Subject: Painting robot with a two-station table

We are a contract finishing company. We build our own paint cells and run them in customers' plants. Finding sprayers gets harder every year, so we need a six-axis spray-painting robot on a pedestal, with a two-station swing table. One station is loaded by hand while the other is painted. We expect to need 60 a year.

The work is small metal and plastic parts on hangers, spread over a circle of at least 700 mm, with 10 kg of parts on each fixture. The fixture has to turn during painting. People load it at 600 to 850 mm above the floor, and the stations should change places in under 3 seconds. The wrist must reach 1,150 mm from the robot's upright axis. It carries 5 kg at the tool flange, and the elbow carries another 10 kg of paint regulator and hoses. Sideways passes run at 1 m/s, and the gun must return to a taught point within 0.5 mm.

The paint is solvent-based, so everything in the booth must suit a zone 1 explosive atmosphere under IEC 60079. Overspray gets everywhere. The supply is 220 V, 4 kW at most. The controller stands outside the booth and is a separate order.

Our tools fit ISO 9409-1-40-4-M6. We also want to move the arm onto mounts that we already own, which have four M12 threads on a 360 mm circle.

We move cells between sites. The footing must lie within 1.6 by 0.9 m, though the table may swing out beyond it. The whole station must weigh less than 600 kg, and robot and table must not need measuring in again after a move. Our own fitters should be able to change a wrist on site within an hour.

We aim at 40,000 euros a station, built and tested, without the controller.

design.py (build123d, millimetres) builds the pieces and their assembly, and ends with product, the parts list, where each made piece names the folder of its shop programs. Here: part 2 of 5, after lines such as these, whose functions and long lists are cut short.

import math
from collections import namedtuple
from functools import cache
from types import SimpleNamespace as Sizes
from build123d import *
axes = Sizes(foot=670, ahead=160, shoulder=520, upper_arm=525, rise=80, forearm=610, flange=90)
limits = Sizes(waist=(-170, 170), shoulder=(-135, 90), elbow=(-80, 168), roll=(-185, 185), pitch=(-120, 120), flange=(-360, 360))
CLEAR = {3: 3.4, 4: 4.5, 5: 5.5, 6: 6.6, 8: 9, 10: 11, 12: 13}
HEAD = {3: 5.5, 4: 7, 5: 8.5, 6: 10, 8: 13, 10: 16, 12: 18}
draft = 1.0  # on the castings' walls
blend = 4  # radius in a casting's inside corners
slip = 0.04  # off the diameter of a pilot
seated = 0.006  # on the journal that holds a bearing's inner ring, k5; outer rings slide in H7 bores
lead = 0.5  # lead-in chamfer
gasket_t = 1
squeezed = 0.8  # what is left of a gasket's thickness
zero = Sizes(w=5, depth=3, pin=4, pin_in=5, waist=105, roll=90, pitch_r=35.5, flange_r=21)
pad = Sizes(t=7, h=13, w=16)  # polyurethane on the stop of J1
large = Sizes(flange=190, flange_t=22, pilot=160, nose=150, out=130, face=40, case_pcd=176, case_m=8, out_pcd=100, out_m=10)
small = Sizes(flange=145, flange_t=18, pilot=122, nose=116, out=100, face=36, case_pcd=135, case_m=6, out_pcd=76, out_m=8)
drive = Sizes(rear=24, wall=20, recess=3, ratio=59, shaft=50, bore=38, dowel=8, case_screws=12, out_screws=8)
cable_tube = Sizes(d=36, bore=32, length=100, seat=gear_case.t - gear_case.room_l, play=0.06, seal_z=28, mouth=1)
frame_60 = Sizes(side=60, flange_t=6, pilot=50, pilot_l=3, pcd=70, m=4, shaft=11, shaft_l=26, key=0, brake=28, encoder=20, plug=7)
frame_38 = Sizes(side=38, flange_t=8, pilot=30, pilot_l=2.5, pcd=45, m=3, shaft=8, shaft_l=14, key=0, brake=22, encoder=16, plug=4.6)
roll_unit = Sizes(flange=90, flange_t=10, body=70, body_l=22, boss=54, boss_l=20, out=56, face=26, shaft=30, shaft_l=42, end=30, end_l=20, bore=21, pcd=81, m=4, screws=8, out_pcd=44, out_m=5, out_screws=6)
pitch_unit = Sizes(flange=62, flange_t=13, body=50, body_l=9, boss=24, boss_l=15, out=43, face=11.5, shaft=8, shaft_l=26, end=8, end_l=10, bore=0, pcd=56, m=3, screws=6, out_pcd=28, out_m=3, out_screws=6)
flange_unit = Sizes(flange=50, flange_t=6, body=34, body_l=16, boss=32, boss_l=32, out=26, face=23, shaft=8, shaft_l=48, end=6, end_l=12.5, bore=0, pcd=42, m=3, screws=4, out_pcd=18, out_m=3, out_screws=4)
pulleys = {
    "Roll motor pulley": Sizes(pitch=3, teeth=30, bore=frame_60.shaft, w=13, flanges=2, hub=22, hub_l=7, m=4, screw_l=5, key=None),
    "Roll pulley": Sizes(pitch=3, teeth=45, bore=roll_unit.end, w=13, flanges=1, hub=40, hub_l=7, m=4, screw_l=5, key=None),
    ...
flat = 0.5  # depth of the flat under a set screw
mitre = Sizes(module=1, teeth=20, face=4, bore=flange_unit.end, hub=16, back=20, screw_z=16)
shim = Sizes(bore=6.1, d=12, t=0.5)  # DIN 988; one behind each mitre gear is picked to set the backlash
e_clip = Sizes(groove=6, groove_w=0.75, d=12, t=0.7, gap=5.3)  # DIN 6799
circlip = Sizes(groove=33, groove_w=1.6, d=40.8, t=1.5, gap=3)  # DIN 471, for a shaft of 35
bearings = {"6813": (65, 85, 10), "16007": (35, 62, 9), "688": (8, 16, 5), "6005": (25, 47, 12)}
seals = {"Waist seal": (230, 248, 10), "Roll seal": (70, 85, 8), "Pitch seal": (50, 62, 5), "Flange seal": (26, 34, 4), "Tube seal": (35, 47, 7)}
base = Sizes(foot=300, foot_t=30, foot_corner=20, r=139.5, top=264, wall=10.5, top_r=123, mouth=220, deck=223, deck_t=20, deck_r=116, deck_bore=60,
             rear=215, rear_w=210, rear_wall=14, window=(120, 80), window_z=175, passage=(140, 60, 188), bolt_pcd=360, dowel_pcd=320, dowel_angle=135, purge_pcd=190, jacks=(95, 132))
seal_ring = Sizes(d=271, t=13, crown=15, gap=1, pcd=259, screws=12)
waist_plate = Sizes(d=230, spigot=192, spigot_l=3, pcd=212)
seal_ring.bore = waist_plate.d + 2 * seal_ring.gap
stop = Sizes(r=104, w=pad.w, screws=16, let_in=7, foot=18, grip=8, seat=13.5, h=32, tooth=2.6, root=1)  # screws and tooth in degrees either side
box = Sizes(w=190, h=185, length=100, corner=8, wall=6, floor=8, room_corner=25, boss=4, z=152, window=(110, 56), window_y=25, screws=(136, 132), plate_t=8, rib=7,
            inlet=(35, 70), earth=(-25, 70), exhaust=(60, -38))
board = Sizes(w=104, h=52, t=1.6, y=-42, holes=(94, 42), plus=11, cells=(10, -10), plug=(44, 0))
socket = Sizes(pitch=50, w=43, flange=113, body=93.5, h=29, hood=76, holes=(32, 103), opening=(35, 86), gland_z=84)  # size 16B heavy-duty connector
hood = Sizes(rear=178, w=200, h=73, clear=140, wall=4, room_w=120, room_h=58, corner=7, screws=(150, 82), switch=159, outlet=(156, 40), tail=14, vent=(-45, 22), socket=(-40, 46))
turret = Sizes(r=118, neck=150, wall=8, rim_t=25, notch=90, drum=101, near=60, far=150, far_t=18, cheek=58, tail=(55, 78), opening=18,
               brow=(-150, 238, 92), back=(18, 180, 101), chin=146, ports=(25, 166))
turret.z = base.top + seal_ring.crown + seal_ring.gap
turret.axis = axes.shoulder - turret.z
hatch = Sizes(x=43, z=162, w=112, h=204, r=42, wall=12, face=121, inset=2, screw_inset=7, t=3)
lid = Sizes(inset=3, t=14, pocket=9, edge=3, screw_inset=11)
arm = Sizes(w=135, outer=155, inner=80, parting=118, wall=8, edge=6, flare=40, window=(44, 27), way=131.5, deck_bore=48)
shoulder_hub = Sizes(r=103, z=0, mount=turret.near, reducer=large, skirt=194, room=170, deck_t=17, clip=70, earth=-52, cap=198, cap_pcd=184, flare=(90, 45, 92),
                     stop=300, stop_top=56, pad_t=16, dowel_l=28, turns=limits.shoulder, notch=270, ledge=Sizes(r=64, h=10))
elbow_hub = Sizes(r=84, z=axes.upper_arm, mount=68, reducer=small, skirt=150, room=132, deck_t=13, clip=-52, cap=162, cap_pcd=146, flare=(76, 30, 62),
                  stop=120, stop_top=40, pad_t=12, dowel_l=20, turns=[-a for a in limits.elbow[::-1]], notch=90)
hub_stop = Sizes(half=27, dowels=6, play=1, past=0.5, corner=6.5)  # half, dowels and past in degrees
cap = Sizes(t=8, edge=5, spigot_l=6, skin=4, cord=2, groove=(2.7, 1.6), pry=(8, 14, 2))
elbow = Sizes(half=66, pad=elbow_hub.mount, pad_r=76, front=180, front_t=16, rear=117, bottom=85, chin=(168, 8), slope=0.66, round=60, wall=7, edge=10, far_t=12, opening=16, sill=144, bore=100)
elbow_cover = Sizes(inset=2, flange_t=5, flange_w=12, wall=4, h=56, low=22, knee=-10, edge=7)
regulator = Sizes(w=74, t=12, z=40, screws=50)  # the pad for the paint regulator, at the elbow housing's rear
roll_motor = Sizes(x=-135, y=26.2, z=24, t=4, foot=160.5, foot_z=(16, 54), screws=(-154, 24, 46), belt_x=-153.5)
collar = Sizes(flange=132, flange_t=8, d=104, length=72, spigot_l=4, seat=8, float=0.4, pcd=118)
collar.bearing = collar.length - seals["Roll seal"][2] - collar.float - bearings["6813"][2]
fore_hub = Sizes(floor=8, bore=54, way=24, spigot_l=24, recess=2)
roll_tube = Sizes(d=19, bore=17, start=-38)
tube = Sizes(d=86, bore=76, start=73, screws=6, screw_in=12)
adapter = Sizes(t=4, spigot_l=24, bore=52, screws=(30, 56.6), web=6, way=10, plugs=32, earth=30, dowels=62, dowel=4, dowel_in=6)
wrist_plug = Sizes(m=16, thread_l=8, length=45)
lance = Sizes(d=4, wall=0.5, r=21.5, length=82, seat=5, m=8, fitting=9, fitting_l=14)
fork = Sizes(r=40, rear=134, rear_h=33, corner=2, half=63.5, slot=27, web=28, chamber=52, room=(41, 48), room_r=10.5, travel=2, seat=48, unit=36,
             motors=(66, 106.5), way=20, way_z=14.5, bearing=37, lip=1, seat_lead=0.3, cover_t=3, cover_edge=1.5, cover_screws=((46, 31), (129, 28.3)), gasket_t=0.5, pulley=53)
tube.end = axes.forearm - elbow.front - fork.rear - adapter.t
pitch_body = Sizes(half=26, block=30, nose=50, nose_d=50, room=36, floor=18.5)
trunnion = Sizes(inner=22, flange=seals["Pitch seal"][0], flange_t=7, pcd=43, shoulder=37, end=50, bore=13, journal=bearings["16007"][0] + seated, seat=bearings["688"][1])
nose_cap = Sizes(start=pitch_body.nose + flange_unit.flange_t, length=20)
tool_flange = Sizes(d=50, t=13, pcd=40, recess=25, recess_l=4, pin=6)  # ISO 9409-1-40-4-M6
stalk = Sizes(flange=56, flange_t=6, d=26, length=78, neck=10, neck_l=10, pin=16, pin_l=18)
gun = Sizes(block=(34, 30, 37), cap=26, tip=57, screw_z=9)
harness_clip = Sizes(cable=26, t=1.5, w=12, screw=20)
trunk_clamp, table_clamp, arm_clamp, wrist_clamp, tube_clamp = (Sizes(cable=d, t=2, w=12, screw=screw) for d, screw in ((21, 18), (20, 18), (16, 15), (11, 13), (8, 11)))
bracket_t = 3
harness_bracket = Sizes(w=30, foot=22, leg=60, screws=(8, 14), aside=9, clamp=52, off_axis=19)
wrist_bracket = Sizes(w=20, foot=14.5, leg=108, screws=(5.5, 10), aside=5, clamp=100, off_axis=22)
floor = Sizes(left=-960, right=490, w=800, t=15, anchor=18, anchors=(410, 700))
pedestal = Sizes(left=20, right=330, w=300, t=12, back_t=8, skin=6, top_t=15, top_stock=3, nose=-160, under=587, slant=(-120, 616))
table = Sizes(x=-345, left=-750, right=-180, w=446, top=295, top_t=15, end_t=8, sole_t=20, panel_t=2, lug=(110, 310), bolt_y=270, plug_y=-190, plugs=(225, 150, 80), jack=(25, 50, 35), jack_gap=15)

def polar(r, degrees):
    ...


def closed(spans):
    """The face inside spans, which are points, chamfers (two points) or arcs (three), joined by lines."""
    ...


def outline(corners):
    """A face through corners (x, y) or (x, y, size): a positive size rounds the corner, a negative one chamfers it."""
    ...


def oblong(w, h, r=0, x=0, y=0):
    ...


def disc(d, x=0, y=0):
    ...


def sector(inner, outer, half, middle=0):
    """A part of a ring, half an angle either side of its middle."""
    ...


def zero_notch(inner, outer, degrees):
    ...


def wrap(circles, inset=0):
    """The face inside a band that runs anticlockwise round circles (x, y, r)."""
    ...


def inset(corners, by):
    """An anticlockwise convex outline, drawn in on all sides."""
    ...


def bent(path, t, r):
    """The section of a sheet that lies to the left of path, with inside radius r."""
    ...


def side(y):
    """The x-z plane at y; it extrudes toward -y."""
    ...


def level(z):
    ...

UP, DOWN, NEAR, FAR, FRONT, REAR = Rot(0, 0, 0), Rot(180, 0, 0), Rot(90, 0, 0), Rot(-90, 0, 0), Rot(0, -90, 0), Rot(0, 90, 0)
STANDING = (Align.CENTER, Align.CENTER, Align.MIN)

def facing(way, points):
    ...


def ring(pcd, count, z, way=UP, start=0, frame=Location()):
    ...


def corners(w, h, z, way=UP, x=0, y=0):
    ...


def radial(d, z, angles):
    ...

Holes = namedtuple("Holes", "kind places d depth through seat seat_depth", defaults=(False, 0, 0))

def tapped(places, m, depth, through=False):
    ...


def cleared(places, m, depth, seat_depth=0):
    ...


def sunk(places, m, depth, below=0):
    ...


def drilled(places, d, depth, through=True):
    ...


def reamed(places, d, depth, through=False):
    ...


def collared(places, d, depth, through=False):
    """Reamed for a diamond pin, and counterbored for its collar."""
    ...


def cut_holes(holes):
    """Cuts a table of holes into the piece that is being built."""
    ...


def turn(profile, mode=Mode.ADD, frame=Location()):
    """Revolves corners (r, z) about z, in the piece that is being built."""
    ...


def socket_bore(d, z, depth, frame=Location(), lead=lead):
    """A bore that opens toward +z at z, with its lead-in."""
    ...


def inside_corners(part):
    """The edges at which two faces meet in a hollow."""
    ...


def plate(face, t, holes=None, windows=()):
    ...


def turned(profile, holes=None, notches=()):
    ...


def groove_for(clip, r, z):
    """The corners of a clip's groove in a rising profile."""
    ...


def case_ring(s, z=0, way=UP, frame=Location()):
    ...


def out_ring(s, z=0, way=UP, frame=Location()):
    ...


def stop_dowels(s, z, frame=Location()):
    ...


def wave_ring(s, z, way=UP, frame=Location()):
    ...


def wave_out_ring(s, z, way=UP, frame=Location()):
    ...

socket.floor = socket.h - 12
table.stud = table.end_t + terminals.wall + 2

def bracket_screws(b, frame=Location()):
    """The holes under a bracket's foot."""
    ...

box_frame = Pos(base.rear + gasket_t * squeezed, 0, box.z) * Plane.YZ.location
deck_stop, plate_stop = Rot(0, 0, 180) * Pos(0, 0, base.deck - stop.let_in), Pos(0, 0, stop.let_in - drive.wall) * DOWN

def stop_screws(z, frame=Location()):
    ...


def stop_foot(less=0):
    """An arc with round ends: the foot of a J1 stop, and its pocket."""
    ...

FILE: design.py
BASE_HOLES = {
    "foot bolts": cleared(ring(base.bolt_pcd, 4, base.foot_t, start=45), 12, base.foot_t, 2),
    "foot dowels": reamed(ring(base.dowel_pcd, 2, 0, DOWN, base.dowel_angle), 6, 15),
    "earth point": tapped(facing(UP, [(base.jacks[0], -base.jacks[1], base.foot_t)]), 8, base.foot_t, True),
    "jacking holes": tapped(facing(UP, [(i * base.jacks[0], j * base.jacks[1], base.foot_t) for i, j in ((1, 1), (-1, 1), (-1, -1))]), 8, base.foot_t, True),
    "purge ways": drilled(ring(base.purge_pcd, 4, base.deck, start=45), 9, base.deck_t),
    "reducer screws": cleared(out_ring(large, base.deck - base.deck_t, DOWN), large.out_m, base.deck_t - drive.recess, 2),
    "reducer dowel": collared(ring(large.out_pcd, 1, base.deck - drive.recess), drive.dowel, base.deck_t - drive.recess, True),
    "stop screws": tapped(stop_screws(0, deck_stop), 8, base.deck_t - stop.let_in, True),
    "seal ring screws": tapped(ring(seal_ring.pcd, seal_ring.screws, base.top, start=0), 5, 11),
    "hood screws": tapped(facing(UP, [(hood.screws[0], s * hood.screws[1], base.top) for s in (-1, 1)]), 5, base.rear_wall, True),
    "pressure switch": tapped(facing(UP, [(hood.switch, 0, base.top)]), 10, base.rear_wall, True),
    "purge outlet": tapped(facing(UP, [(*hood.outlet, base.top)]), 10, base.rear_wall, True),
    "box screws": tapped([box_frame * p for p in corners(*box.screws, -gasket_t * squeezed)], 6, base.rear_wall, True),
}


def base_outside(stock=0):
    """The casting as it leaves the sand; the flask parts on top of the foot."""
    b, height = base, base.top - base.foot_t + stock
    reach = b.rear + 1.2 + height * math.tan(math.radians(draft))
    with BuildPart() as casting:
        extrude(level(b.foot_t) * oblong(b.foot, b.foot, b.foot_corner), -b.foot_t - stock, taper=draft)
        extrude(level(b.foot_t) * disc(2 * b.r), height, taper=draft)
        extrude(level(b.foot_t) * outline([(0, -b.rear_w / 2), (reach, -b.rear_w / 2, 12), (reach, b.rear_w / 2, 12), (0, b.rear_w / 2)]), height, taper=draft)
        fillet([e for e in inside_corners(casting.part) if (e @ 0.5).Z > b.foot_t + 1], blend)
        turn([(0, b.foot_t - 1), (b.r + blend, b.foot_t - 1), (b.r + blend, b.foot_t), (b.r, b.foot_t, blend), (b.r - 1, b.foot_t + 2 * blend), (0, b.foot_t + 2 * blend)])
    return casting.part


def base_inside(stock=0):
    # The rooms under and over the deck, and the one in the rear box
    b, under = base, base.deck - base.deck_t
    low, high, rear, floor_z, (passage_w, sill, lintel) = b.r - b.wall, b.r - b.wall - 3, b.rear - b.rear_wall, b.foot_t + 12, b.passage
    with BuildPart() as room:
        extrude(level(floor_z) * oblong(rear, b.rear_w - 2 * b.rear_wall, 8, x=rear / 2), b.top - b.rear_wall - floor_z)
        extrude(disc(2 * b.r - 2), b.top, mode=Mode.SUBTRACT)
        extrude(Plane.YZ.offset(b.r / 2) * oblong(passage_w, lintel - sill, 15, y=(lintel + sill) / 2), b.r / 2 + 20)
        turn([(0, -stock), (b.mouth / 2, -stock), (b.mouth / 2, b.foot_t - 8, 4), (low, b.foot_t, 8), (high, under, 8), (b.deck_bore / 2, under), (b.deck_bore / 2, b.deck + stock),
              (b.deck_r - 2, b.deck + stock), (b.deck_r - 2, b.deck - 3), (b.top_r, b.deck - 3, 4), (b.top_r, b.top + stock), (0, b.top + stock)])
    return room.part


def make_base():
    b = base
    with BuildPart() as part:
        add(base_outside())
        add(base_inside(), mode=Mode.SUBTRACT)
        extrude(Plane.YZ.offset(b.rear) * oblong(2 * b.rear_w, 3 * b.top), 10, mode=Mode.SUBTRACT)
        extrude(Plane.YZ.offset(b.rear) * oblong(*b.window, 12, y=b.window_z), -b.rear_wall - 1, mode=Mode.SUBTRACT)
        socket_bore(large.out, b.deck, drive.recess)
        extrude(deck_stop * stop_foot(), stop.let_in, mode=Mode.SUBTRACT)
        cut_holes(BASE_HOLES)
    return part.part


SEAL_RING_HOLES = {"screws": cleared(ring(seal_ring.pcd, seal_ring.screws, seal_ring.t), 5, seal_ring.t)}
SEAL_RING_NOTCH = level(seal_ring.t - zero.depth) * zero_notch(seals["Waist seal"][1] / 2 + 2, seal_ring.d / 2 + 4, zero.waist)


def make_seal_ring():
    # Carries the waist seal, which keeps the purge air in. Its crown lies under the turret's edge and slopes outward, so that what runs down the turret drains away from the seal
    s, (_, seat, w) = seal_ring, seals["Waist seal"]
    return turned([(seat / 2, 0, -lead), (s.d / 2, 0, -lead), (s.d / 2, s.t, -1), (seat / 2, s.t), (turret.r - s.gap, s.crown), (s.bore / 2, s.crown, -0.3), (s.bore / 2, w), (seat / 2, w)],
                  SEAL_RING_HOLES, [SEAL_RING_NOTCH])


STOP_HOLES = {"screws": Holes("drill", stop_screws(stop.foot), CLEAR[8], stop.foot, True, stop.seat, stop.foot - stop.grip)}


def stop_tooth():
    half = (stop.w - slip) / 2
    return sector(stop.r - half, stop.r + half, stop.tooth)


def make_waist_stop():
    # One is let into the deck and one into the waist plate; their teeth meet on a pad 0.6 degrees past J1's range
    # The teeth stand the drive's peak. In an overrun at speed they bend and spare the reducers, and stops and pads are then renewed.
    with BuildPart() as part:
        extrude(stop_foot(slip), stop.foot)
        extrude(stop_tooth(), stop.h)
        fillet(part.edges().filter_by(GeomType.LINE).filter_by_position(Axis.Z, stop.foot, stop.foot), stop.root)
        cut_holes(STOP_HOLES)
    return part.part


def make_stop_pad():
    return plate(oblong(pad.w, pad.h), pad.t)


HOOD_HOLES = {
    "screws": cleared(facing(UP, [(hood.screws[0], s * hood.screws[1], hood.h) for s in (-1, 1)]), 5, hood.h, hood.h - 33),
    "purge vent": tapped(facing(REAR, [(hood.rear, *hood.vent)]), 10, hood.wall, True),
    "switch socket": tapped(facing(REAR, [(hood.rear, *hood.socket)]), 10, hood.wall, True),
}


def hood_outline(wall=0, w=hood.w):
    with BuildSketch(mode=Mode.PRIVATE) as plan:
        add(oblong(hood.rear - wall - 60, w, x=(hood.rear - wall + 60) / 2))
        Circle(hood.clear + wall, mode=Mode.SUBTRACT)
        fillet(plan.vertices(), hood.corner)
    return plan.face()


def make_switch_hood():
    # Covers the purge switch and throttle; its vent keeps it at the booth's pressure, which the switch measures against
    with BuildPart() as part:
        extrude(hood_outline(), hood.h)
        fillet(part.edges().group_by(Axis.Z)[-1], 2)
        extrude(hood_outline(hood.wall, hood.room_w), hood.room_h, mode=Mode.SUBTRACT)
        cut_holes(HOOD_HOLES)
    return part.part


# ---------------------------------------------------------------- connector box: z points to the rear, from its gasket
box.seat = box.floor + box.boss
box_bracket = Pos(bracket_t + 1 - box.window[0] / 2, box.window_y, box.seat + bracket_t) * Rot(0, 0, 90) * Rot(0, 180, 0)
exhaust_clamp = Pos(*box.exhaust, box.seat) * Rot(0, 0, -90)


def plate_screws(z):
    """In the corners, and then in the middle of each side."""
    w, h = box.w - 18, box.h - 18
    return corners(w, h, z) + facing(UP, [(i * w / 2, j * h / 2, z) for i, j in ((0, -1), (1, 0), (0, 1), (-1, 0))])


BOX_HOLES = {
    "base screws": cleared(corners(*box.screws, box.seat), 6, box.seat),
    "board screws": tapped(corners(*board.holes, box.seat, y=board.y), 3, box.seat, True),
    "bonding screw": tapped(facing(UP, [(*box.earth, box.seat)]), 4, box.seat, True),
    "bracket screws": tapped([p * Pos(0, 0, bracket_t) * DOWN for p in bracket_screws(harness_bracket, box_bracket)], 4, box.seat, True),
    "clamp screw": tapped([exhaust_clamp * Pos(0, tube_clamp.screw, 0)], 4, box.seat, True),
    "plate screws": tapped(plate_screws(box.length), 5, 13),
    "purge inlet": tapped([Pos(box.w / 2, box.inlet[0], box.length) * Rot(0, draft, 0) * Pos(0, 0, box.inlet[1] - box.length) * REAR], 10, box.wall + 1, True),
}
socket_places = [Pos(k * socket.pitch, 0, box.plate_t) for k in (-1, 0, 1)]
CONNECTOR_PLATE_HOLES = {
    "screws": cleared(plate_screws(box.plate_t), 5, box.plate_t),
    "socket screws": tapped([s * p for s in socket_places for p in corners(*socket.holes, 0)], 4, box.plate_t, True),
}
BOARD_HOLES = {"screws": drilled(corners(*board.holes, board.t), 3.2, board.t),
               "cell holders": drilled([Pos(board.plus - x, y + k, board.t) for y in board.cells for x, k in ((2.75, -6), (49.2, 6))], 2.6, board.t)}


def box_mouth(grow=0):
    # A rib in the middle of each side carries a screw
    with BuildSketch(mode=Mode.PRIVATE) as mouth:
        add(oblong(box.w - 2 * box.wall + 2 * grow, box.h - 2 * box.wall + 2 * grow, box.room_corner + grow))
        with Locations(*[p.position for p in plate_screws(0)[4:]]):
            Circle(box.rib - grow, mode=Mode.SUBTRACT)
        fillet([v for v in mouth.vertices() if min(abs(v.X), abs(v.Y)) < box.rib], box.rib + grow)
    return mouth.face()


def box_window():
    return oblong(*box.window, 12, y=box.window_y)


def box_outside(stock=0):
    """The flask parts at the mouth."""
    spread = stock * math.tan(math.radians(draft))
    with BuildPart() as casting:
        extrude(level(box.length + stock) * oblong(box.w + 2 * spread, box.h + 2 * spread, box.corner + spread), -box.length - 2 * stock, taper=draft)
    return casting.part


def box_inside(stock=0):
    # Bosses on the floor take the base screws, the board, the earth lead and the clamps
    with BuildPart() as room:
        extrude(level(box.length + stock) * box_mouth(1.5 * stock * math.tan(math.radians(draft))), box.floor - box.length - stock, taper=1.5 * draft)
        fillet(room.edges().group_by(Axis.Z)[0], blend)
        for name, r in (("base screws", 8.6), ("board screws", 5.1), ("bonding screw", 6.6), ("bracket screws", 6.1), ("clamp screw", 6.6)):
            with Locations(*[p * Pos(0, 0, -box.boss) for p in BOX_HOLES[name].places]):
                Cone(r, r - 0.1 * (box.boss + stock), box.boss + stock, align=STANDING, mode=Mode.SUBTRACT)
    return room.part


def make_connector_box():
    with BuildPart() as part:
        add(box_outside())
        add(box_inside(), mode=Mode.SUBTRACT)
        extrude(box_window(), box.floor, mode=Mode.SUBTRACT)
        cut_holes(BOX_HOLES)
    return part.part


def make_connector_plate():
    return plate(oblong(box.w, box.h, box.corner), box.plate_t, CONNECTOR_PLATE_HOLES, [oblong(*socket.opening, 3, x=p.position.X) for p in socket_places])


def make_box_gasket():
    return plate(oblong(box.w - 4, box.h - 4, box.corner - 2), gasket_t, {"screws": cleared(corners(*box.screws, gasket_t), 6, gasket_t)}, [oblong(*base.window, 12, y=base.window_z - box.z)])


def make_plate_gasket():
    return plate(oblong(box.w, box.h, box.corner), gasket_t, {"screws": cleared(plate_screws(gasket_t), 5, gasket_t)}, [box_mouth()])


def make_battery_board():
    # Keeps the encoders' turn counters alive while the controller is off, through a pair of cores to each
    return plate(oblong(board.w, board.h, 2), board.t, BOARD_HOLES)


# ---------------------------------------------------------------- turret: origin under the middle of the neck
WAIST_PLATE_HOLES = {
    "reducer screws": tapped(case_ring(large, -drive.wall, DOWN), large.case_m, drive.wall + waist_plate.spigot_l, True),
    "turret screws": cleared(ring(waist_plate.pcd, 12, -drive.wall, DOWN)[1:], 8, drive.wall),
    "stop screws": tapped(stop_screws(0, plate_stop), 8, drive.wall - stop.let_in, True),
}


def waist_plate_profile():
    w, spigot = waist_plate, (waist_plate.spigot - slip) / 2
    return [(large.pilot / 2, -drive.wall, -lead), (w.d / 2, -drive.wall, -1), (w.d / 2, 0, -lead), (spigot, 0), (spigot, w.spigot_l, -lead), (large.pilot / 2, w.spigot_l, -lead)]


def make_waist_plate():
    # Carries the J1 reducer; its rim, on which the seal runs, is ground and hard chromed
    with BuildPart() as part:
        turn(waist_plate_profile())
        extrude(plate_stop * stop_foot(), stop.let_in, mode=Mode.SUBTRACT)
        cut_holes(WAIST_PLATE_HOLES)
    return part.part


shoulder_frame = Pos(-axes.ahead, -turret.near, turret.axis) * NEAR


def drum_outline(inset_by=0):
    # The shoulder drum; its tail makes room for the J2 motor
    return wrap([(-axes.ahead, turret.axis, turret.drum), (turret.tail[0] - axes.ahead, turret.axis, turret.tail[1])], inset_by)


def head_outline(inset_by=0):
    rear = turret.back[0] + turret.back[2]
    return wrap([turret.brow, (rear - 14, turret.chin + 14, 14), turret.back], inset_by)


def lid_screws():
    front = [Vector(-axes.ahead, turret.axis) + polar(turret.drum - lid.screw_inset, a) for a in (90, 150, 210, 270)]
    return [tuple(p)[:2] for p in front + [Vector(turret.tail[0] - axes.ahead, turret.axis) + polar(turret.tail[1] - lid.screw_inset, a) for a in (-35, 35)]]


def hatch_outline(inset_by=0):
    # The J1 motor is lifted 64 off its seat, and comes out through this opening on the far side
    return oblong(hatch.w - 2 * inset_by, hatch.h - 2 * inset_by, hatch.r - inset_by, hatch.x, hatch.z)


def hatch_screws():
    sides = [(hatch.x + i * (hatch.w / 2 - hatch.screw_inset), hatch.z + j * (hatch.h / 2 - hatch.r)) for i in (-1, 1) for j in (-1, 0, 1)]
    return sides + [(hatch.x, hatch.z + j * (hatch.h / 2 - hatch.screw_inset)) for j in (-1, 1)]


TURRET_HOLES = {
    "hatch screws": tapped(facing(FAR, [(x, hatch.face, z) for x, z in hatch_screws()]), 4, 8),
    "waist plate screws": tapped(ring(waist_plate.pcd, 12, 0, DOWN)[1:], 8, 17),
    "reducer screws": tapped(case_ring(large, frame=shoulder_frame), large.case_m, drive.wall, True),
    "lid screws": tapped(facing(FAR, [(x, turret.far, z) for x, z in lid_screws()]), 5, 12),
    "purge test ports": tapped(facing(NEAR, [(s * turret.ports[0], -turret.cheek, turret.ports[1]) for s in (-1, 1)]), 6, turret.wall, True),
}
WAIST_NOTCH = Pos(0, 0, zero.depth) * DOWN * zero_notch(turret.r - 8, turret.r + 6, -zero.waist)


def seat_notch(h):
    """The zero notch beside a reducer, in the frame of its seat."""
    return level(-zero.depth) * zero_notch(h.reducer.flange / 2 - 4, h.reducer.flange / 2 + 10, h.notch)


def turret_outside(stock=0):
    """The flask parts on y = 0."""
    t = turret
    with BuildPart() as casting:
        for way in (1, -1):
            extrude(Plane.XZ * head_outline(), way * t.cheek, taper=draft)
        fillet([e for e in casting.edges() if abs(abs(e.center().Y) - t.cheek) < 0.01], 6)
        extrude(Plane.XZ * disc(2 * t.drum, -axes.ahead, t.axis), t.near + stock, taper=draft)
        extrude(Plane.XZ * drum_outline(), -t.far - stock, taper=draft)
        turn([(0, -stock), (t.r, -stock), (t.r, t.neck, 5), (0, t.neck + 7)])
        fillet([e for e in inside_corners(casting.part) if abs(abs((e @ 0.5).Y) - t.cheek) < 0.5 and (e @ 0.5).Z < t.neck + 6 and (e @ 0.5).X > -100], blend)
        extrude(Plane.XZ * hatch_outline(), -hatch.face - stock, taper=draft)
    return casting.part


def neck_way():
    # Joins the neck's room to the head's. At the rear it follows the neck's bore, which keeps the metal there as thin as the walls that feed it
    inner, w = turret.r - turret.wall - 0.5, 2 * (turret.cheek - turret.wall - 1)
    with BuildSketch(mode=Mode.PRIVATE) as way:
        add(oblong(2 * inner + 40, w, 25, x=28))
        Circle(inner, mode=Mode.INTERSECT)
        fillet([v for v in way.vertices() if v.X > 0 and abs(v.Y) > 1], blend)
    return way.face()


def turret_inside(stock=0):
    # Rooms for the J1 and J2 drives, joined by the harness's way
    t, inner = turret, turret.r - turret.wall
    with BuildPart() as room:
        extrude(Plane.XZ * head_outline(t.wall + 0.5), t.cheek - t.wall, both=True)
        fillet([e for e in room.edges() if abs(abs(e.center().Y) - t.cheek + t.wall) < 0.01], 4)
        extrude(level(t.neck - 20) * neck_way(), 45)
        extrude(side(drive.wall - t.near) * disc(2 * t.drum - 2, -axes.ahead, t.axis), drive.wall, mode=Mode.SUBTRACT)
        extrude(side(drive.wall - t.near) * disc(2 * (t.drum - t.wall - 1), -axes.ahead, t.axis), drive.wall - t.near)
        extrude(Plane.XZ * drum_outline(t.wall), t.far_t - t.far, taper=draft)
        extrude(side(t.far + stock) * drum_outline(t.opening), t.far_t + stock + 1)
        extrude(Plane.XZ * hatch_outline(hatch.wall), -hatch.face - stock)
        extrude(shoulder_frame * Pos(0, 0, stock) * disc(large.pilot - 2 * stock), -drive.wall - stock - 1)
        turn([(0, -stock), (waist_plate.spigot / 2 - stock, -stock), (waist_plate.spigot / 2 - stock, t.rim_t), (inner, t.rim_t, 4), (inner, t.neck - t.wall, 4), (0, t.neck - 1)])
        extrude(level(-stock) * oblong(50, t.notch, 12, x=inner - 10 - 25 + 2), t.rim_t + stock + 4)
    return room.part


def make_turret():
    with BuildPart() as part:
        add(turret_outside())
        add(turret_inside(), mode=Mode.SUBTRACT)
        socket_bore(large.pilot, 0, 1, shoulder_frame)
        socket_bore(waist_plate.spigot, 0, 1, DOWN)
        for notch_floor in (WAIST_NOTCH, shoulder_frame * seat_notch(shoulder_hub)):
            extrude(notch_floor, zero.depth, mode=Mode.SUBTRACT)
        cut_holes(TURRET_HOLES)
    return part.part


def hatch_holes(t):
    return {"screws": cleared(facing(DOWN, [(x, z, 0) for x, z in hatch_screws()]), 4, t)}


def make_waist_hatch():
    return plate(hatch_outline(hatch.inset), hatch.t, hatch_holes(hatch.t))


def make_hatch_gasket():
    return plate(hatch_outline(hatch.inset), gasket_t, hatch_holes(gasket_t), [hatch_outline(hatch.wall)])


LID_HOLES = {"screws": cleared(facing(DOWN, [(x, z, -lid.t) for x, z in lid_screws()]), 5, lid.t, 5)}


def make_shoulder_lid():
    # Closes the drum over the J2 motor on the far side, with its outside toward -z
    with BuildPart() as part:
        extrude(drum_outline(lid.inset), -lid.t)
        fillet(part.edges().group_by(Axis.Z)[0], lid.edge)
        extrude(drum_outline(turret.opening + 1), -lid.pocket, mode=Mode.SUBTRACT)
        cut_holes(LID_HOLES)
    return part.part


def make_shoulder_gasket():
    return plate(drum_outline(lid.inset), gasket_t, {"screws": cleared(facing(UP, [(x, z, gasket_t) for x, z in lid_screws()]), 5, gasket_t)}, [drum_outline(turret.opening)])


# ---------------------------------------------------------------- upper arm: origin on J2, in the turret's middle plane
def hub_frame(h):
    return Pos(0, -h.mount, h.z) * NEAR


def clip_frame(h):
    return hub_frame(h) * Pos(0, h.clip, h.reducer.face + h.deck_t) * Rot(0, 0, 90)


shoulder_hub.holder, elbow_hub.holder = arm_clamp, harness_clip


def hub_holes(h):
    s, frame = h.reducer, hub_frame(h)
    bonding = {"bonding screw": tapped([frame * Pos(0, h.earth, s.face + h.deck_t)], 4, 10)} if h is shoulder_hub else {}
    return {**bonding, "clip screw": tapped([clip_frame(h) * Pos(0, h.holder.screw, 0)], 4, 8),
            "reducer screws": cleared(out_ring(s, s.face + h.deck_t, frame=frame), s.out_m, h.deck_t),
            "dowel": collared(ring(s.out_pcd, 1, s.face, DOWN, frame=frame), drive.dowel, h.deck_t, True),
            "cap screws": tapped(ring(h.cap_pcd, 4, arm.outer - h.mount, start=45, frame=frame), 4, 10)}


def skirt_notch(h):
    return hub_frame(h) * Pos(0, 0, 2 + zero.depth) * DOWN * zero_notch(h.skirt / 2 - 4, h.r + 4, -h.notch)


# The stops of J2 and J3 are dowelled and screwed to the reducers' flanges, and reach up into a groove in each deck
# The groove's ends meet a polyurethane pad just past the range. A pad that has stopped an overrun at full speed is renewed.
for h in (shoulder_hub, elbow_hub):
    h.stop_r, h.lug_z = h.reducer.nose / 2 + hub_stop.play, h.reducer.flange_t + h.reducer.case_m + hub_stop.play
    h.stop_ring = (h.stop_r + hub_stop.play, h.skirt / 2 - 1.5 * hub_stop.play)
    h.pad_angle, h.pad_h = math.degrees(2 * h.pad_t / sum(h.stop_ring)), h.stop_top - h.lug_z
    h.stop_seat = h.stop_top - h.reducer.case_m - hub_stop.play
    h.groove_z = h.stop_top + hub_stop.play


def stop_track(h, inner, stock=0):
    """The arc in which the stop runs; the rest of the circle is the lug, which passes over the other screws' heads."""
    half = (h.turns[1] - h.turns[0]) / 2 + hub_stop.half + hub_stop.past + h.pad_angle - math.degrees(stock / h.stop_r)
    with BuildSketch(mode=Mode.PRIVATE) as track:
        add(sector(inner, h.skirt / 2 - stock, half, h.stop + sum(h.turns) / 2))
        fillet(track.vertices(), hub_stop.corner - stock)
    return track.face()


def stop_groove(h, stock=0):
    return hub_frame(h) * Pos(0, 0, h.groove_z - stock) * stop_track(h, h.stop_r + stock, stock)


def stop_clearing(h, stock=0):
    """Under the deck the track is open toward the reducer."""
    return hub_frame(h) * Pos(0, 0, h.reducer.face - drive.recess - stock) * stop_track(h, h.stop_r - 10, stock)


def stop_outline(h):
    return sector(*h.stop_ring, hub_stop.half)


def stop_holes(h):
    s, seat_t = h.reducer, h.stop_seat - h.reducer.flange_t
    return {"screws": cleared(case_ring(s, h.stop_seat)[::drive.case_screws - 1], s.case_m, seat_t), "dowels": reamed(stop_dowels(s, h.stop_seat), s.case_m, seat_t, True)}


def stop_gap(h):
    """The floor between a stop's two teeth, where its screws bear."""
    s, screw = h.reducer, stop_holes(h)["screws"].places[0].position
    return level(screw.Z) * oblong(s.flange / 4, 2 * screw.Y + HEAD[s.case_m] + 2, x=screw.X)


def hub_stop_block(h):
    with BuildPart() as part:
        extrude(level(h.reducer.flange_t) * stop_outline(h), h.stop_top - h.reducer.flange_t)
        extrude(stop_gap(h), h.stop_top, mode=Mode.SUBTRACT)
        cut_holes(stop_holes(h))
    return part.part


def make_shoulder_stop():
    return hub_stop_block(shoulder_hub)


def make_elbow_stop():
    return hub_stop_block(elbow_hub)


def pad_outline(h):
    """It is glued to the stop along x, and its nose fits the end of the groove."""
    with BuildSketch(mode=Mode.PRIVATE) as plan:
        add(sector(*h.stop_ring, h.pad_angle / 2, h.pad_angle / 2))
        fillet(plan.vertices().sort_by(Axis.Y)[2:], hub_stop.corner - hub_stop.play)
    return plan.face()


def make_shoulder_stop_pad():
    return plate(pad_outline(shoulder_hub), shoulder_hub.pad_h)


def make_elbow_stop_pad():
    return plate(pad_outline(elbow_hub), elbow_hub.pad_h)


def harness_channel():
    # A ledge roofs J2's groove, and the harness leaves through this gap in it, over the lug
    h, w = shoulder_hub, arm.window[0]
    end = math.sqrt((h.room / 2) ** 2 - (w / 2) ** 2)
    return hub_frame(h) * Pos(0, 0, h.reducer.face + h.deck_t) * oblong(w, end / 2, hub_stop.corner, y=0.75 * end)


def upper_arm_outside(stock=0):
    (x0, z0, knee0), (x1, z1, knee1), length = shoulder_hub.flare, elbow_hub.flare, axes.upper_arm
    edge = [(x0 - 10, 0), (x0, z0), (arm.w / 2, knee0, arm.flare), (arm.w / 2, length - knee1, arm.flare), (x1, length - z1), (x1 - 10, length)]
    profile = side(-arm.parting) * outline(edge + [(-c[0], *c[1:]) for c in edge[::-1]])
    with BuildPart() as casting:
        extrude(profile, arm.outer - 2 - arm.parting, taper=draft)
        extrude(profile, arm.inner - arm.parting, taper=draft)
        fillet([e for e in casting.edges() if min(abs(e.center().Y + arm.inner), abs(e.center().Y + arm.outer - 2)) < 0.01], arm.edge)
        for h in (shoulder_hub, elbow_hub):
            extrude(side(-arm.parting) * disc(2 * h.r, 0, h.z), arm.outer + stock - arm.parting, taper=draft)
            extrude(side(-arm.parting) * disc(2 * h.r, 0, h.z), h.mount + 2 - stock - arm.parting, taper=draft)
        fillet(inside_corners(casting.part), blend)
    return casting.part


def upper_arm_inside(stock=0):
    # The harness's way from hub to hub, and the skirts over the reducers
    deep, middle = arm.outer - 2 - arm.inner - 2 * arm.wall, -(arm.outer - 2 + arm.inner) / 2
    with BuildPart() as room:
        extrude(oblong(arm.w - 2 * arm.wall, deep, 5, y=middle), axes.upper_arm)
        for h in (shoulder_hub, elbow_hub):
            extrude(Plane.XZ * disc(2 * h.r + 2, 0, h.z), arm.outer, mode=Mode.SUBTRACT)
        start, end = (math.sqrt((h.room / 2 - 4) ** 2 - (arm.window[0] / 2) ** 2) for h in (shoulder_hub, elbow_hub))
        extrude(level(start) * oblong(*arm.window, 5, y=-arm.way), axes.upper_arm - start - end)
        for h in (shoulder_hub, elbow_hub):
            s, top = h.reducer, arm.outer - h.mount + stock
            deck, under, lug_z = s.face + h.deck_t + stock, s.face - drive.recess - stock, h.lug_z - stock
            wall, floor_edge = h.room / 2 - stock, [(h.room / 2 - stock, deck)]
            if h is shoulder_hub:
                floor_edge = [(h.ledge.r - stock, deck), (h.ledge.r - stock, deck + h.ledge.h), (wall, deck + h.ledge.h)]
            turn([(0, 2 - stock), (h.skirt / 2 - stock, 2 - stock), (h.skirt / 2 - stock, lug_z), (h.stop_r - stock, lug_z), (h.stop_r - stock, under), (arm.deck_bore / 2, under),
                  (arm.deck_bore / 2, deck), *floor_edge, (wall, top), (0, top)], frame=hub_frame(h))
            extrude(stop_clearing(h, stock), lug_z - under)
            extrude(stop_groove(h, stock), s.face - drive.recess - h.groove_z)
    return room.part


def make_upper_arm():
    with BuildPart() as part:
        add(upper_arm_outside())
        add(upper_arm_inside(), mode=Mode.SUBTRACT)
        extrude(harness_channel(), shoulder_hub.ledge.h + 1, mode=Mode.SUBTRACT)
        for h in (shoulder_hub, elbow_hub):
            socket_bore(h.reducer.out, drive.recess - h.reducer.face, drive.recess, hub_frame(h) * DOWN)
            socket_bore(h.room, arm.outer - h.mount, 1, hub_frame(h))
            extrude(skirt_notch(h), zero.depth, mode=Mode.SUBTRACT)
            cut_holes(hub_holes(h))
    return part.part


def cap_holes(h):
    return {"screws": sunk(ring(h.cap_pcd, 4, cap.t, start=45), 4, cap.t)}


def cap_profile(h, groove=True):
    # A cap closes its hub over the reducer's screws
    r, (w, deep), middle = (h.room - 0.1) / 2, cap.groove, -cap.spigot_l / 2
    notch = [(r, middle - w / 2), (h.room / 2 - deep, middle - w / 2), (h.room / 2 - deep, middle + w / 2), (r, middle + w / 2)] * groove
    return [(0, cap.t - cap.skin), (r - 6, cap.t - cap.skin, 1), (r - 6, -cap.spigot_l), (r, -cap.spigot_l, -lead), *notch, (r, 0), (h.cap / 2, 0), (h.cap / 2, cap.t, cap.edge), (0, cap.t)]


def pry_notches(h):
    # Two screwdrivers lever the cap off its O-ring here
    reach, w, deep = cap.pry
    return [Rot(0, 0, a) * Pos(h.cap / 2, 0, deep) * DOWN * oblong(2 * reach, w, 3.5) for a in (90, 270)]


def hub_cap(h):
    with BuildPart() as part:
        turn(cap_profile(h))
        for notch_floor in pry_notches(h):
            extrude(notch_floor, cap.pry[2], mode=Mode.SUBTRACT)
        cut_holes(cap_holes(h))
    return part.part


def make_shoulder_cap():
    return hub_cap(shoulder_hub)


def make_elbow_cap():
    return hub_cap(elbow_hub)


# ---------------------------------------------------------------- elbow housing: origin on J3
elbow_frame = Pos(0, -elbow.pad, 0) * NEAR
collar_frame = Pos(-elbow.front, 0, axes.rise) * FRONT
regulator_frame = Pos(elbow.rear + regulator.t, 0, regulator.z) * REAR


def elbow_corners(front, top):
    e = elbow
    return [(-front, -e.chin[1] + e.slope * (front - e.chin[0]), 28), (-e.chin[0] + (e.bottom - e.chin[1]) / e.slope, -e.bottom, e.round), (e.rear, -e.bottom, e.round), (e.rear, top, 28), (-front, top, 28)]


def cover_outline(inset_by=0):
    # The far cover's edge
    return outline(inset(elbow_corners(elbow.front - 1, axes.rise + elbow_cover.inset), elbow_cover.inset + inset_by))


def cover_screws():
    edge = cover_outline(elbow_cover.flange_w / 2).outer_wire()
    return [(round(p.X, 1), round(p.Y, 1)) for p in (edge.position_at((k + 0.5) / 10) for k in range(10))]


def elbow_opening():
    with BuildSketch(mode=Mode.PRIVATE) as opening:
        add(cover_outline(elbow.opening - elbow_cover.inset))
        add(oblong(100, 300, x=-elbow.sill - 50), mode=Mode.SUBTRACT)
        fillet(opening.vertices().group_by(Axis.X)[0], 6)
    return opening.face()


def elbow_section(inset_by=0):
    half = elbow.half - inset_by
    return closed([[Vector(half, -2 * elbow.bottom)], [Vector(half, axes.rise), Vector(0, axes.rise + half), Vector(-half, axes.rise)], [Vector(-half, -2 * elbow.bottom)]])


ELBOW_HOLES = {
    "reducer screws": tapped(case_ring(small, frame=elbow_frame), small.case_m, drive.wall, True),
    "collar screws": tapped(ring(collar.pcd, 8, 0, start=22.5, frame=collar_frame), 5, 9.5),
    "cover screws": tapped(facing(FAR, [(x, elbow.pad, z) for x, z in cover_screws()]), 4, 7.5),
    "bracket screws": tapped(facing(FAR, [(roll_motor.screws[0], elbow.pad, z) for z in roll_motor.screws[1:]]), 5, elbow.far_t, True),
    "regulator screws": tapped([regulator_frame * p for p in corners(regulator.screws, regulator.screws, 0)], 6, 12),
}


def elbow_outside(stock=0):
    """The flask parts on y = 0."""
    e, front = elbow, elbow.front + 1.3 + stock
    knee, *belly = elbow_corners(e.chin[0], 2 * axes.rise)[:3]
    profile = outline([(-front, knee[1]), (*knee[:2], 16), *belly, (e.rear, 2 * axes.rise), (-front, 2 * axes.rise)])
    with BuildPart() as casting:
        extrude(Plane.XZ * profile, e.half + 2, taper=draft)
        extrude(Plane.YZ * elbow_section(), front + 1, both=True, mode=Mode.INTERSECT)
        fillet([edge for edge in casting.edges() if edge.center().Y < -0.6 * e.half and edge.center().X > 5 - e.front and not (abs(edge.center().Z - axes.rise) < 0.01 and edge.length > 100)], e.edge)
        reach = regulator.t + 1.3 + stock
        extrude(Plane.XZ * oblong(reach + 10, regulator.w, blend, x=e.rear + reach / 2 - 5, y=regulator.z), regulator.w / 2, taper=draft)
        mirror(about=Plane.XZ)
        extrude(side(10 - e.half) * disc(2 * e.pad_r), e.pad + stock - e.half + 10, taper=draft)
        extrude(side(e.half - 16) * cover_outline(-0.3), e.half - 16 - e.pad - stock, taper=draft)
    return casting.part


def elbow_inside(stock=0):
    # The room for the J3 and J4 drives
    e = elbow
    with BuildPart() as room:
        extrude(Plane.XZ * outline(inset(elbow_corners(e.front - e.front_t + e.wall, 3 * axes.rise), e.wall + 0.5)), e.half, both=True)
        extrude(Plane.YZ * elbow_section(e.wall), e.front, both=True, mode=Mode.INTERSECT)
        extrude(side(drive.wall - e.pad) * disc(2 * e.pad_r - 2), drive.wall, mode=Mode.SUBTRACT)
        extrude(side(e.pad) * oblong(3 * e.front, 2 * e.bottom + 2 * axes.rise, y=8 - e.bottom), e.far_t, mode=Mode.SUBTRACT)
        extrude(side(e.pad + stock) * elbow_opening(), e.far_t + stock + 1)
        extrude(elbow_frame * Pos(0, 0, stock) * disc(small.pilot - 2 * stock), -drive.wall - stock - 1)
        extrude(collar_frame * Pos(0, 0, stock) * disc(e.bore - 2 * stock), -e.front_t - stock - 1)
    return room.part


def make_elbow_housing():
    with BuildPart() as part:
        add(elbow_outside())
        extrude(collar_frame * disc(4 * axes.rise), 10, mode=Mode.SUBTRACT)
        extrude(regulator_frame * disc(2 * regulator.w), 10, mode=Mode.SUBTRACT)
        add(elbow_inside(), mode=Mode.SUBTRACT)
        socket_bore(small.pilot, 0, 1, elbow_frame)
        socket_bore(elbow.bore, 0, 1, collar_frame)
        extrude(elbow_frame * seat_notch(elbow_hub), zero.depth, mode=Mode.SUBTRACT)
        cut_holes(ELBOW_HOLES)
    return part.part


COVER_HOLES = {"screws": cleared(facing(DOWN, [(x, z, -elbow_cover.flange_t) for x, z in cover_screws()]), 4, elbow_cover.flange_t)}


def cover_dome(wall, start):
    """The cover's bulge, which falls toward the front."""
    c = elbow_cover
    with BuildPart(mode=Mode.PRIVATE) as dome:
        extrude(level(start) * cover_outline(c.flange_w + wall - start * math.tan(math.radians(2 * draft))), -c.h - 2 - start, taper=2 * draft)
        extrude(Plane.XZ * outline([(-elbow.front, 10), (-elbow.front, wall - c.low), (c.knee, wall - c.h, 150 - wall), (elbow.rear, wall - c.h), (elbow.rear, 10)]), elbow.front, both=True, mode=Mode.INTERSECT)
        top = [f for f in dome.faces() if f.normal_at().Z < -0.9]
        fillet([e for e in Shell(top).edges() if sum(e in f.edges() for f in top) == 1], c.edge - wall)
    return dome.part


def cover_outside(stock=0):
    """Lies in the housing's x-z plane, with its outside toward -z."""
    with BuildPart() as casting:
        extrude(level(stock) * cover_outline(), -elbow_cover.flange_t - stock, taper=draft)
        add(cover_dome(0, 0))
        fillet(inside_corners(casting.part), 2)
    return casting.part


def make_elbow_cover():
    # Covers the J3 and J4 motors on the far side
    with BuildPart() as part:
        add(cover_outside())
        add(cover_dome(elbow_cover.wall, 3), mode=Mode.SUBTRACT)
        cut_holes(COVER_HOLES)
    return part.part


def make_elbow_gasket():
    return plate(cover_outline(), gasket_t, {"screws": cleared(facing(UP, [(x, z, gasket_t) for x, z in cover_screws()]), 4, gasket_t)}, [cover_outline(elbow_cover.flange_w + 3)])

roll_motor_frame = Pos(roll_motor.x, roll_motor.y, roll_motor.z) * FRONT
ROLL_BRACKET_HOLES = {
    "motor screws": tapped(ring(frame_60.pcd, 4, 0, DOWN, 45, roll_motor_frame), frame_60.m, roll_motor.t, True),
    "housing screws": cleared(facing(FAR, [(roll_motor.screws[0], elbow.pad + roll_motor.t, z) for z in roll_motor.screws[1:]]), 5, roll_motor.t),
}


def make_roll_bracket():
    # Holds the J4 motor; its slots tension the belt
    r, half = roll_motor, frame_60.side / 2
    low, high = r.foot_z
    with BuildPart() as part:
        extrude(level(low) * bent([(r.x, r.y + half), (r.x, elbow.pad + r.t), (-r.foot, elbow.pad + r.t)], r.t, r.t), high - low)
        extrude(roll_motor_frame * outline([(-half, -half - 3, 3), (half, -half - 3, 3), (half, half), (-half, half, 3)]), r.t)
        extrude(roll_motor_frame * disc(frame_60.pilot + 0.2), r.t, mode=Mode.SUBTRACT)
        cut_holes({"motor screws": ROLL_BRACKET_HOLES["motor screws"]})
        with BuildSketch(side(elbow.pad + r.t)):
            with Locations(*[(r.screws[0], z) for z in r.screws[1:]]):
                SlotCenterToCenter(2, CLEAR[5], rotation=90)
        extrude(amount=r.t, mode=Mode.SUBTRACT)
    return part.part


# ---------------------------------------------------------------- forearm: z runs forward from the elbow housing's face
COLLAR_HOLES = {"housing screws": cleared(ring(collar.pcd, 8, collar.flange_t, start=22.5), 5, collar.flange_t),
                "reducer screws": tapped(wave_ring(roll_unit, collar.seat, DOWN), roll_unit.m, 12)}
fore_hub.start = collar.seat + roll_unit.face
tube_screws = [30 + 360 * k / tube.screws for k in range(tube.screws)]
FORE_HUB_HOLES = {"reducer screws": cleared(wave_out_ring(roll_unit, fore_hub.start + fore_hub.floor), roll_unit.out_m, fore_hub.floor),
                  "tube screws": tapped(radial(tube.bore, tube.start + tube.screw_in, tube_screws), 5, (tube.bore - fore_hub.bore) / 2 + 0.3, True)}
TUBE_HOLES = {"screws": sunk(radial(tube.d, tube.start + tube.screw_in, tube_screws) + radial(tube.d, tube.end - tube.screw_in, [a + 30 for a in tube_screws]), 5, (tube.d - tube.bore) / 2 + 0.3, 0.3)}
adapter.rear, adapter.front = tube.end - adapter.spigot_l, tube.end + adapter.t
adapter_bracket = Pos(0, -wrist_bracket.off_axis, adapter.rear) * DOWN
ADAPTER_HOLES = {"fork screws": cleared(corners(*adapter.screws[::-1], adapter.rear, DOWN), 4, adapter.spigot_l + adapter.t, 6),
                 "dowel": reamed(ring(adapter.dowels, 1, adapter.front, start=90), adapter.dowel, adapter.dowel_in),
                 "diamond pin": collared(ring(adapter.dowels, 1, adapter.front, start=270), adapter.dowel, adapter.dowel_in),
                 "bonding screw": tapped(facing(DOWN, [(0, adapter.earth, adapter.rear)]), 4, 9),
                 "plugs": tapped(ring(adapter.plugs, 4, adapter.rear, DOWN, 45), wrist_plug.m, adapter.web, True),
                 "lance": tapped(facing(DOWN, [(lance.r, 0, adapter.rear)]), lance.m, adapter.web, True),
                 "bracket screws": tapped(bracket_screws(wrist_bracket, adapter_bracket), 4, 9),
                 "tube screws": tapped(radial(tube.bore, tube.end - tube.screw_in, [a + 30 for a in tube_screws]), 5, (tube.bore - adapter.bore) / 2 + 0.3, True)}
COLLAR_NOTCH = level(collar.length - zero.depth) * zero_notch(seals["Roll seal"][1] / 2 + 2, collar.d / 2 + 6, zero.roll)
TUBE_NOTCH = Pos(0, 0, tube.start + zero.depth) * DOWN * zero_notch(tube.bore / 2 - 4, tube.d / 2 + 4, -zero.roll)


def make_collar():
    # Holds the J4 reducer and seal. The reducer locates the forearm, so the bearing's outer ring floats between shoulder and seal
    c, front = collar, bearings["6813"][1] / 2
    spigot, shoulder = (elbow.bore - slip) / 2, collar.bearing - collar.float
    return turned([(roll_unit.flange / 2 + 0.25, -c.spigot_l, -lead), (spigot, -c.spigot_l, -lead), (spigot, 0), (c.flange / 2, 0, -lead), (c.flange / 2, c.flange_t, -1), (c.d / 2, c.flange_t, 0.8),
                   (c.d / 2, c.length, 2), (front, c.length, -lead), (front, shoulder), (front - 3, shoulder), (front - 3, shoulder - 1), (roll_unit.body / 2, shoulder - 1),
                   (roll_unit.body / 2, c.seat, -lead), (roll_unit.flange / 2 + 0.25, c.seat)], COLLAR_HOLES, [COLLAR_NOTCH])


def make_forearm_hub():
    # Runs in the collar's bearing and seal
    h, (bore, _, w) = fore_hub, bearings["6813"]
    rear, end, journal, land, spigot = h.start - h.recess, tube.start + h.spigot_l, (bore + seated) / 2, seals["Roll seal"][0] / 2, (tube.bore - slip) / 2
    return turned([(roll_unit.out / 2, rear, -lead), (bore / 2 - 0.5, rear, -lead), (bore / 2 - 0.5, collar.bearing - 2), (journal, collar.bearing - 1), (journal, collar.bearing + w), (land, collar.bearing + w, -lead),
                   (land, tube.start), (spigot, tube.start), (spigot, end, -1), (h.bore / 2, end, -lead), (h.bore / 2, h.start + h.floor), (h.way / 2, h.start + h.floor, -lead), (h.way / 2, h.start, -lead),
                   (roll_unit.out / 2, h.start)], FORE_HUB_HOLES)


def make_roll_cable_tube():
    # Keeps the harness off J4's input shaft; it stands on the reducer's output, and retaining compound holds it in the forearm hub
    t, seat, end = roll_tube, (fore_hub.way - cable_tube.play) / 2, fore_hub.start + fore_hub.floor
    return turned([(t.bore / 2, t.start, 0.4), (t.d / 2, t.start, 0.4), (t.d / 2, fore_hub.start), (seat, fore_hub.start, -0.3), (seat, end, -0.3), (t.bore / 2, end, 2)])


def make_forearm_tube():
    t, inner = tube, tube.bore / 2
    return turned([(inner, t.start, -lead), (t.d / 2, t.start, -lead), (t.d / 2, t.end, -lead), (inner, t.end, -lead)], TUBE_HOLES, [TUBE_NOTCH])


def adapter_profile():
    a, spigot = adapter, (tube.bore - slip) / 2
    return [(a.way / 2, a.rear, -lead), (spigot, a.rear, -1), (spigot, tube.end), (tube.d / 2, tube.end), (tube.d / 2, a.front, 1.5), (a.bore / 2, a.front, -lead),
            (a.bore / 2, a.rear + a.web), (a.way / 2, a.rear + a.web, -lead)]


def make_wrist_adapter():
    # Joins the fork to the forearm tube. Its web carries the wrist's four plugs and the purge lance, and its middle hole lets the air out
    return turned(adapter_profile(), ADAPTER_HOLES)


def make_purge_lance():
    # Stands in the adapter, and takes the purge air past the rear wrist motor to the front one
    return plate(disc(lance.d), lance.length, windows=[disc(lance.d - 2 * lance.wall)])


# ---------------------------------------------------------------- wrist: origin at the wrist centre
pitch_unit_frame = Pos(0, fork.unit, 0) * NEAR
wrist_motor_frames = [Pos(fork.motors[0], fork.seat, 0) * NEAR * Rot(0, 180, 0), Pos(fork.motors[1], -fork.seat, 0) * NEAR * Rot(0, 0, 180)]
wrist_cover_screws = [(x, s * z) for x, z in (tuple(polar(fork.r - 5, 135))[:2], *fork.cover_screws) for s in (-1, 1)]
WRIST_MOTOR_HOLES = {"screws": cleared([p for f in wrist_motor_frames for p in ring(frame_38.pcd, 4, fork.chamber - fork.seat, start=45, frame=f)], frame_38.m, fork.chamber - fork.seat)}
FORK_HOLES = {
    "reducer screws": tapped(wave_ring(pitch_unit, 0, DOWN, pitch_unit_frame), pitch_unit.m, fork.unit - fork.slot, True),
    "cover screws": tapped([Pos(x, y, z) * way for y, way in ((fork.half, FAR), (-fork.half, NEAR)) for x, z in wrist_cover_screws], 3, 8),
    "adapter screws": tapped(facing(REAR, [(fork.rear, i * adapter.screws[0] / 2, j * adapter.screws[1] / 2) for i in (-1, 1) for j in (-1, 1)]), 4, 9.5),
    "adapter dowels": reamed(facing(REAR, [(fork.rear, s * adapter.dowels / 2, 0) for s in (-1, 1)]), adapter.dowel, fork.rear - fork.motors[1] - fork.room[0] / 2, True),
    "cable ways": Holes("drill", facing(REAR, [(fork.rear, 0, s * fork.way_z) for s in (-1, 1)]), fork.way, fork.rear - fork.motors[0]),
    "zero pin": reamed(facing(NEAR, [(-zero.pitch_r, -fork.half, 0)]), zero.pin, fork.half - fork.slot, True),
}
fork.vee = limits.pitch[1] - 90


def fork_outline():
    x, z = fork.rear - fork.corner, fork.rear_h - fork.corner
    return wrap([(0, 0, fork.r), (x, -z, fork.corner), (x, z, fork.corner)])


def motor_room(x):
    return oblong(*fork.room, fork.room_r, x=x)


def motor_slot(d):
    """Pilot and screws slide in these to tension a belt."""
    return oblong(d + fork.travel, d, d / 2)


def belt_chamber():
    rear = fork.motors[1] + fork.room[0] / 2
    with BuildSketch(mode=Mode.PRIVATE) as chamber:
        Circle(pitch_unit.flange / 2 + 0.5)
        add(outline([(0, -fork.room[1] / 2), (rear, -fork.room[1] / 2, fork.room_r), (rear, fork.room[1] / 2, fork.room_r), (0, fork.room[1] / 2)]))
    return chamber.face()


def make_wrist_fork():
    # The motors lie across it head to tail, and each drives a belt under one cover
    f = fork
    tip = Vector(f.web / math.cos(math.radians(f.vee)), 0)
    flank = tip + polar(2 * f.r, 90 - f.vee)
    with BuildPart() as part:
        extrude(Plane.XZ * fork_outline(), f.half, both=True)
        extrude(Plane.XZ * outline([(tip.X, 0), (flank.X, flank.Y), (-2 * f.r, flank.Y), (-2 * f.r, -flank.Y), (flank.X, -flank.Y)]), f.slot, both=True, mode=Mode.SUBTRACT)
        for s, x, frame in zip((1, -1), f.motors, wrist_motor_frames):
            extrude(side(s * f.half) * belt_chamber(), s * (f.half - f.chamber), mode=Mode.SUBTRACT)
            extrude(side(s * f.seat) * motor_room(x), s * 2 * f.half, mode=Mode.SUBTRACT)
            extrude(frame * motor_slot(frame_38.pilot + 0.1), f.half, mode=Mode.SUBTRACT)
        extrude(side(f.unit) * disc(pitch_unit.flange + 1), -f.half, mode=Mode.SUBTRACT)
        socket_bore(pitch_unit.body, f.unit, f.unit, FAR)
        socket_bore(bearings["16007"][1], f.chamber, f.chamber - f.slot - f.lip, NEAR, f.seat_lead)
        extrude(side(0) * disc(trunnion.flange + 2 * f.lip), f.chamber, mode=Mode.SUBTRACT)
        for place in WRIST_MOTOR_HOLES["screws"].places:
            extrude(place * motor_slot(CLEAR[frame_38.m]), f.seat - f.chamber, mode=Mode.SUBTRACT)
        cut_holes(FORK_HOLES)
    return part.part


WRIST_COVER_HOLES = {"screws": sunk(facing(UP, [(x, z, fork.cover_t) for x, z in wrist_cover_screws]), 3, fork.cover_t)}


def make_wrist_cover():
    with BuildPart() as part:
        extrude(fork_outline(), fork.cover_t)
        fillet(part.edges().group_by(Axis.Z)[-1], fork.cover_edge)
        cut_holes(WRIST_COVER_HOLES)
    return part.part


def make_wrist_gasket():
    return plate(fork_outline(), fork.gasket_t, {"screws": cleared(facing(UP, [(x, z, fork.gasket_t) for x, z in wrist_cover_screws]), 3, fork.gasket_t)}, [belt_chamber()])


pitch_body.face = fork.unit - pitch_unit.face
PITCH_BODY_HOLES = {"reducer screws": cleared(wave_out_ring(pitch_unit, fork.unit - pitch_body.floor, frame=pitch_unit_frame), pitch_unit.out_m, pitch_body.face - pitch_body.floor),
                    "nose screws": tapped(wave_ring(flange_unit, pitch_body.nose, frame=FRONT), flange_unit.m, 8),
                    "trunnion screws": tapped(ring(trunnion.pcd, 4, pitch_body.half, start=45, frame=NEAR), 3, 10),
                    "zero pin": reamed(facing(NEAR, [(-zero.pitch_r, -pitch_body.nose_d / 2, 0)]), zero.pin, zero.pin_in)}


def pitch_body_outline(front):
    r = pitch_body.half
    return closed([[Vector(-front, -r)], [Vector(0, -r), Vector(r, 0), Vector(0, r)], [Vector(-front, r)]])


def make_pitch_body():
    # Swings in the fork, and holds J6's mitre gears and gearbox
    p = pitch_body
    with BuildPart() as part:
        extrude(Plane.XZ * pitch_body_outline(p.block), p.half, both=True)
        turn([(0, p.block), (p.nose_d / 2, p.block), (p.nose_d / 2, p.nose, -lead), (0, p.nose)], frame=FRONT)
        socket_bore(p.room, p.half, p.half + p.floor, NEAR)
        socket_bore(pitch_unit.out, p.half, p.half - p.face, FAR)
        socket_bore(flange_unit.boss, p.nose, p.nose - 6, FRONT)
        cut_holes(PITCH_BODY_HOLES)
    return part.part


trunnion.groove = fork.bearing + bearings["16007"][2]
TRUNNION_HOLES = {"screws": cleared(ring(trunnion.pcd, 4, pitch_body.half + trunnion.flange_t, start=45), 3, trunnion.flange_t)}


def trunnion_profile(groove=True):
    t, pilot_r, journal, seat, w = trunnion, (pitch_body.room - slip) / 2, trunnion.journal / 2, trunnion.seat / 2, bearings["688"][2]
    face, back = pitch_body.half, pitch_body.half + trunnion.flange_t
    return [(seat, t.inner, -0.3), (pilot_r, t.inner, -lead), (pilot_r, face), (t.flange / 2, face, -0.3), (t.flange / 2, back, -lead), (t.shoulder / 2, back), (t.shoulder / 2, fork.bearing),
            (journal, fork.bearing), *groove_for(circlip, journal, t.groove) * groove, (journal, t.end, -lead), (seat, t.end, -0.3), (seat, t.end - w), (t.bore / 2, t.end - w), (t.bore / 2, t.inner + w), (seat, t.inner + w)]


def make_trunnion():
    # Screwed to the pitch body, it runs in the fork's floating bearing and carries the cross shaft. J5's lip seal runs on its flange, right beside the slot
    return turned(trunnion_profile(), TRUNNION_HOLES)


cross_shaft = Sizes(start=8, collar=10, groove=trunnion.end + 0.05, end=fork.pulley + pulleys["Wrist input pulley"].w, seat=bearings["688"][0] + seated)
cross_shaft.flats = [(mitre.bore, mitre.screw_z - 3, mitre.screw_z + 3), (bearings["688"][0], fork.pulley + 1.5, cross_shaft.end - 1.5)]


def flats(part_flats, way=180):
    """Mills flats (diameter, from, to) for set screws into the piece that is being built."""
    for d, z0, z1 in part_flats:
        extrude(Rot(0, 0, way) * Pos(d / 2 - flat + 1, 0, z0) * oblong(2, d), z1 - z0, mode=Mode.SUBTRACT)


def cross_shaft_profile(groove=True):
    s, gear, seat, shoulder = cross_shaft, mitre.bore / 2, cross_shaft.seat / 2, mitre.back + shim.t
    return [(0, s.start), (gear, s.start, -0.3), (gear, shoulder), (s.collar / 2, shoulder), (s.collar / 2, trunnion.inner), (seat, trunnion.inner),
            *groove_for(e_clip, seat, s.groove) * groove, (seat, s.end, -lead), (0, s.end)]


def make_cross_shaft():
    # Takes J6's drive from the belt to the mitre gears; its collar and an E-clip hold it between its bearings
    with BuildPart() as part:
        turn(cross_shaft_profile())
        flats(cross_shaft.flats)
    return part.part


# ---------------------------------------------------------------- nose and tool: z runs along J6 from the wrist centre
nose_cap.end = nose_cap.start + nose_cap.length
tool_flange.start = axes.flange - tool_flange.t
tool_flange.face = nose_cap.start + flange_unit.face
NOSE_CAP_HOLES = {"screws": cleared(wave_ring(flange_unit, nose_cap.end), flange_unit.m, nose_cap.length, 8),
                  "zero pin": reamed(facing(UP, [(-zero.flange_r, 0, nose_cap.end)]), zero.pin, zero.pin_in)}
TOOL_FLANGE_HOLES = {"reducer screws": cleared(wave_out_ring(flange_unit, axes.flange - tool_flange.recess_l), flange_unit.out_m, axes.flange - tool_flange.recess_l - tool_flange.face, 3),
                     "tool screws": tapped(ring(tool_flange.pcd, 4, axes.flange, start=45), 6, tool_flange.t, True),
                     "pin": reamed(ring(tool_flange.pcd, 1, axes.flange), tool_flange.pin, 7),
                     "zero pin": reamed(facing(UP, [(-zero.flange_r, 0, axes.flange)]), zero.pin, tool_flange.t, True)}
STALK_HOLES = {"screws": cleared(ring(tool_flange.pcd, 4, axes.flange + stalk.flange_t, start=45), 6, stalk.flange_t),
               "pin": collared(ring(tool_flange.pcd, 1, axes.flange, DOWN), tool_flange.pin, stalk.flange_t, True)}
stalk.shoulder = axes.flange + stalk.length
stalk.flats = [(stalk.pin, stalk.shoulder + gun.screw_z - 4, stalk.shoulder + gun.screw_z + 4)]


def make_nose_cap():
    c, r, bore = nose_cap, pitch_body.nose_d / 2, flange_unit.body / 2
    return turned([(bore, c.start, -lead), (r, c.start, -lead), (r, c.end, -0.3), (bore, c.end, -0.3)], NOSE_CAP_HOLES)


def make_tool_flange():
    # ISO 9409-1-40-4-M6
    t, top = tool_flange, axes.flange
    return turned([(0, t.face), (flange_unit.out / 2, t.face), (flange_unit.out / 2, t.start, -lead), (t.d / 2, t.start, -lead), (t.d / 2, top, -lead), (t.recess / 2, top, -lead),
                   (t.recess / 2, top - t.recess_l), (0, top - t.recess_l)], TOOL_FLANGE_HOLES)


def make_gun_stalk():
    # When the gun strikes something, the neck gives way before the screws behind it
    s, z, spigot, pin = stalk, axes.flange, (tool_flange.recess - slip) / 2, (stalk.pin - slip) / 2
    with BuildPart() as part:
        turn([(0, z - 3), (spigot, z - 3, -lead), (spigot, z), (s.flange / 2, z, -lead), (s.flange / 2, z + s.flange_t, -lead), (s.neck / 2, z + s.flange_t, 3), (s.neck / 2, z + s.flange_t + s.neck_l, 3),
              (s.d / 2, z + s.flange_t + s.neck_l, -lead), (s.d / 2, s.shoulder, -1),
              (pin, s.shoulder), (pin, s.shoulder + s.pin_l, -lead), (0, s.shoulder + s.pin_l)])
        flats(s.flats, 90)
        cut_holes(STALK_HOLES)
    return part.part


# ---------------------------------------------------------------- floor plate and pedestal
pedestal.middle = (pedestal.left + pedestal.right) / 2
pedestal.deck = axes.foot - pedestal.top_t
table.middle = (table.left + table.right) / 2
table.length = table.right - table.left
table.sole = floor.t + table.sole_t
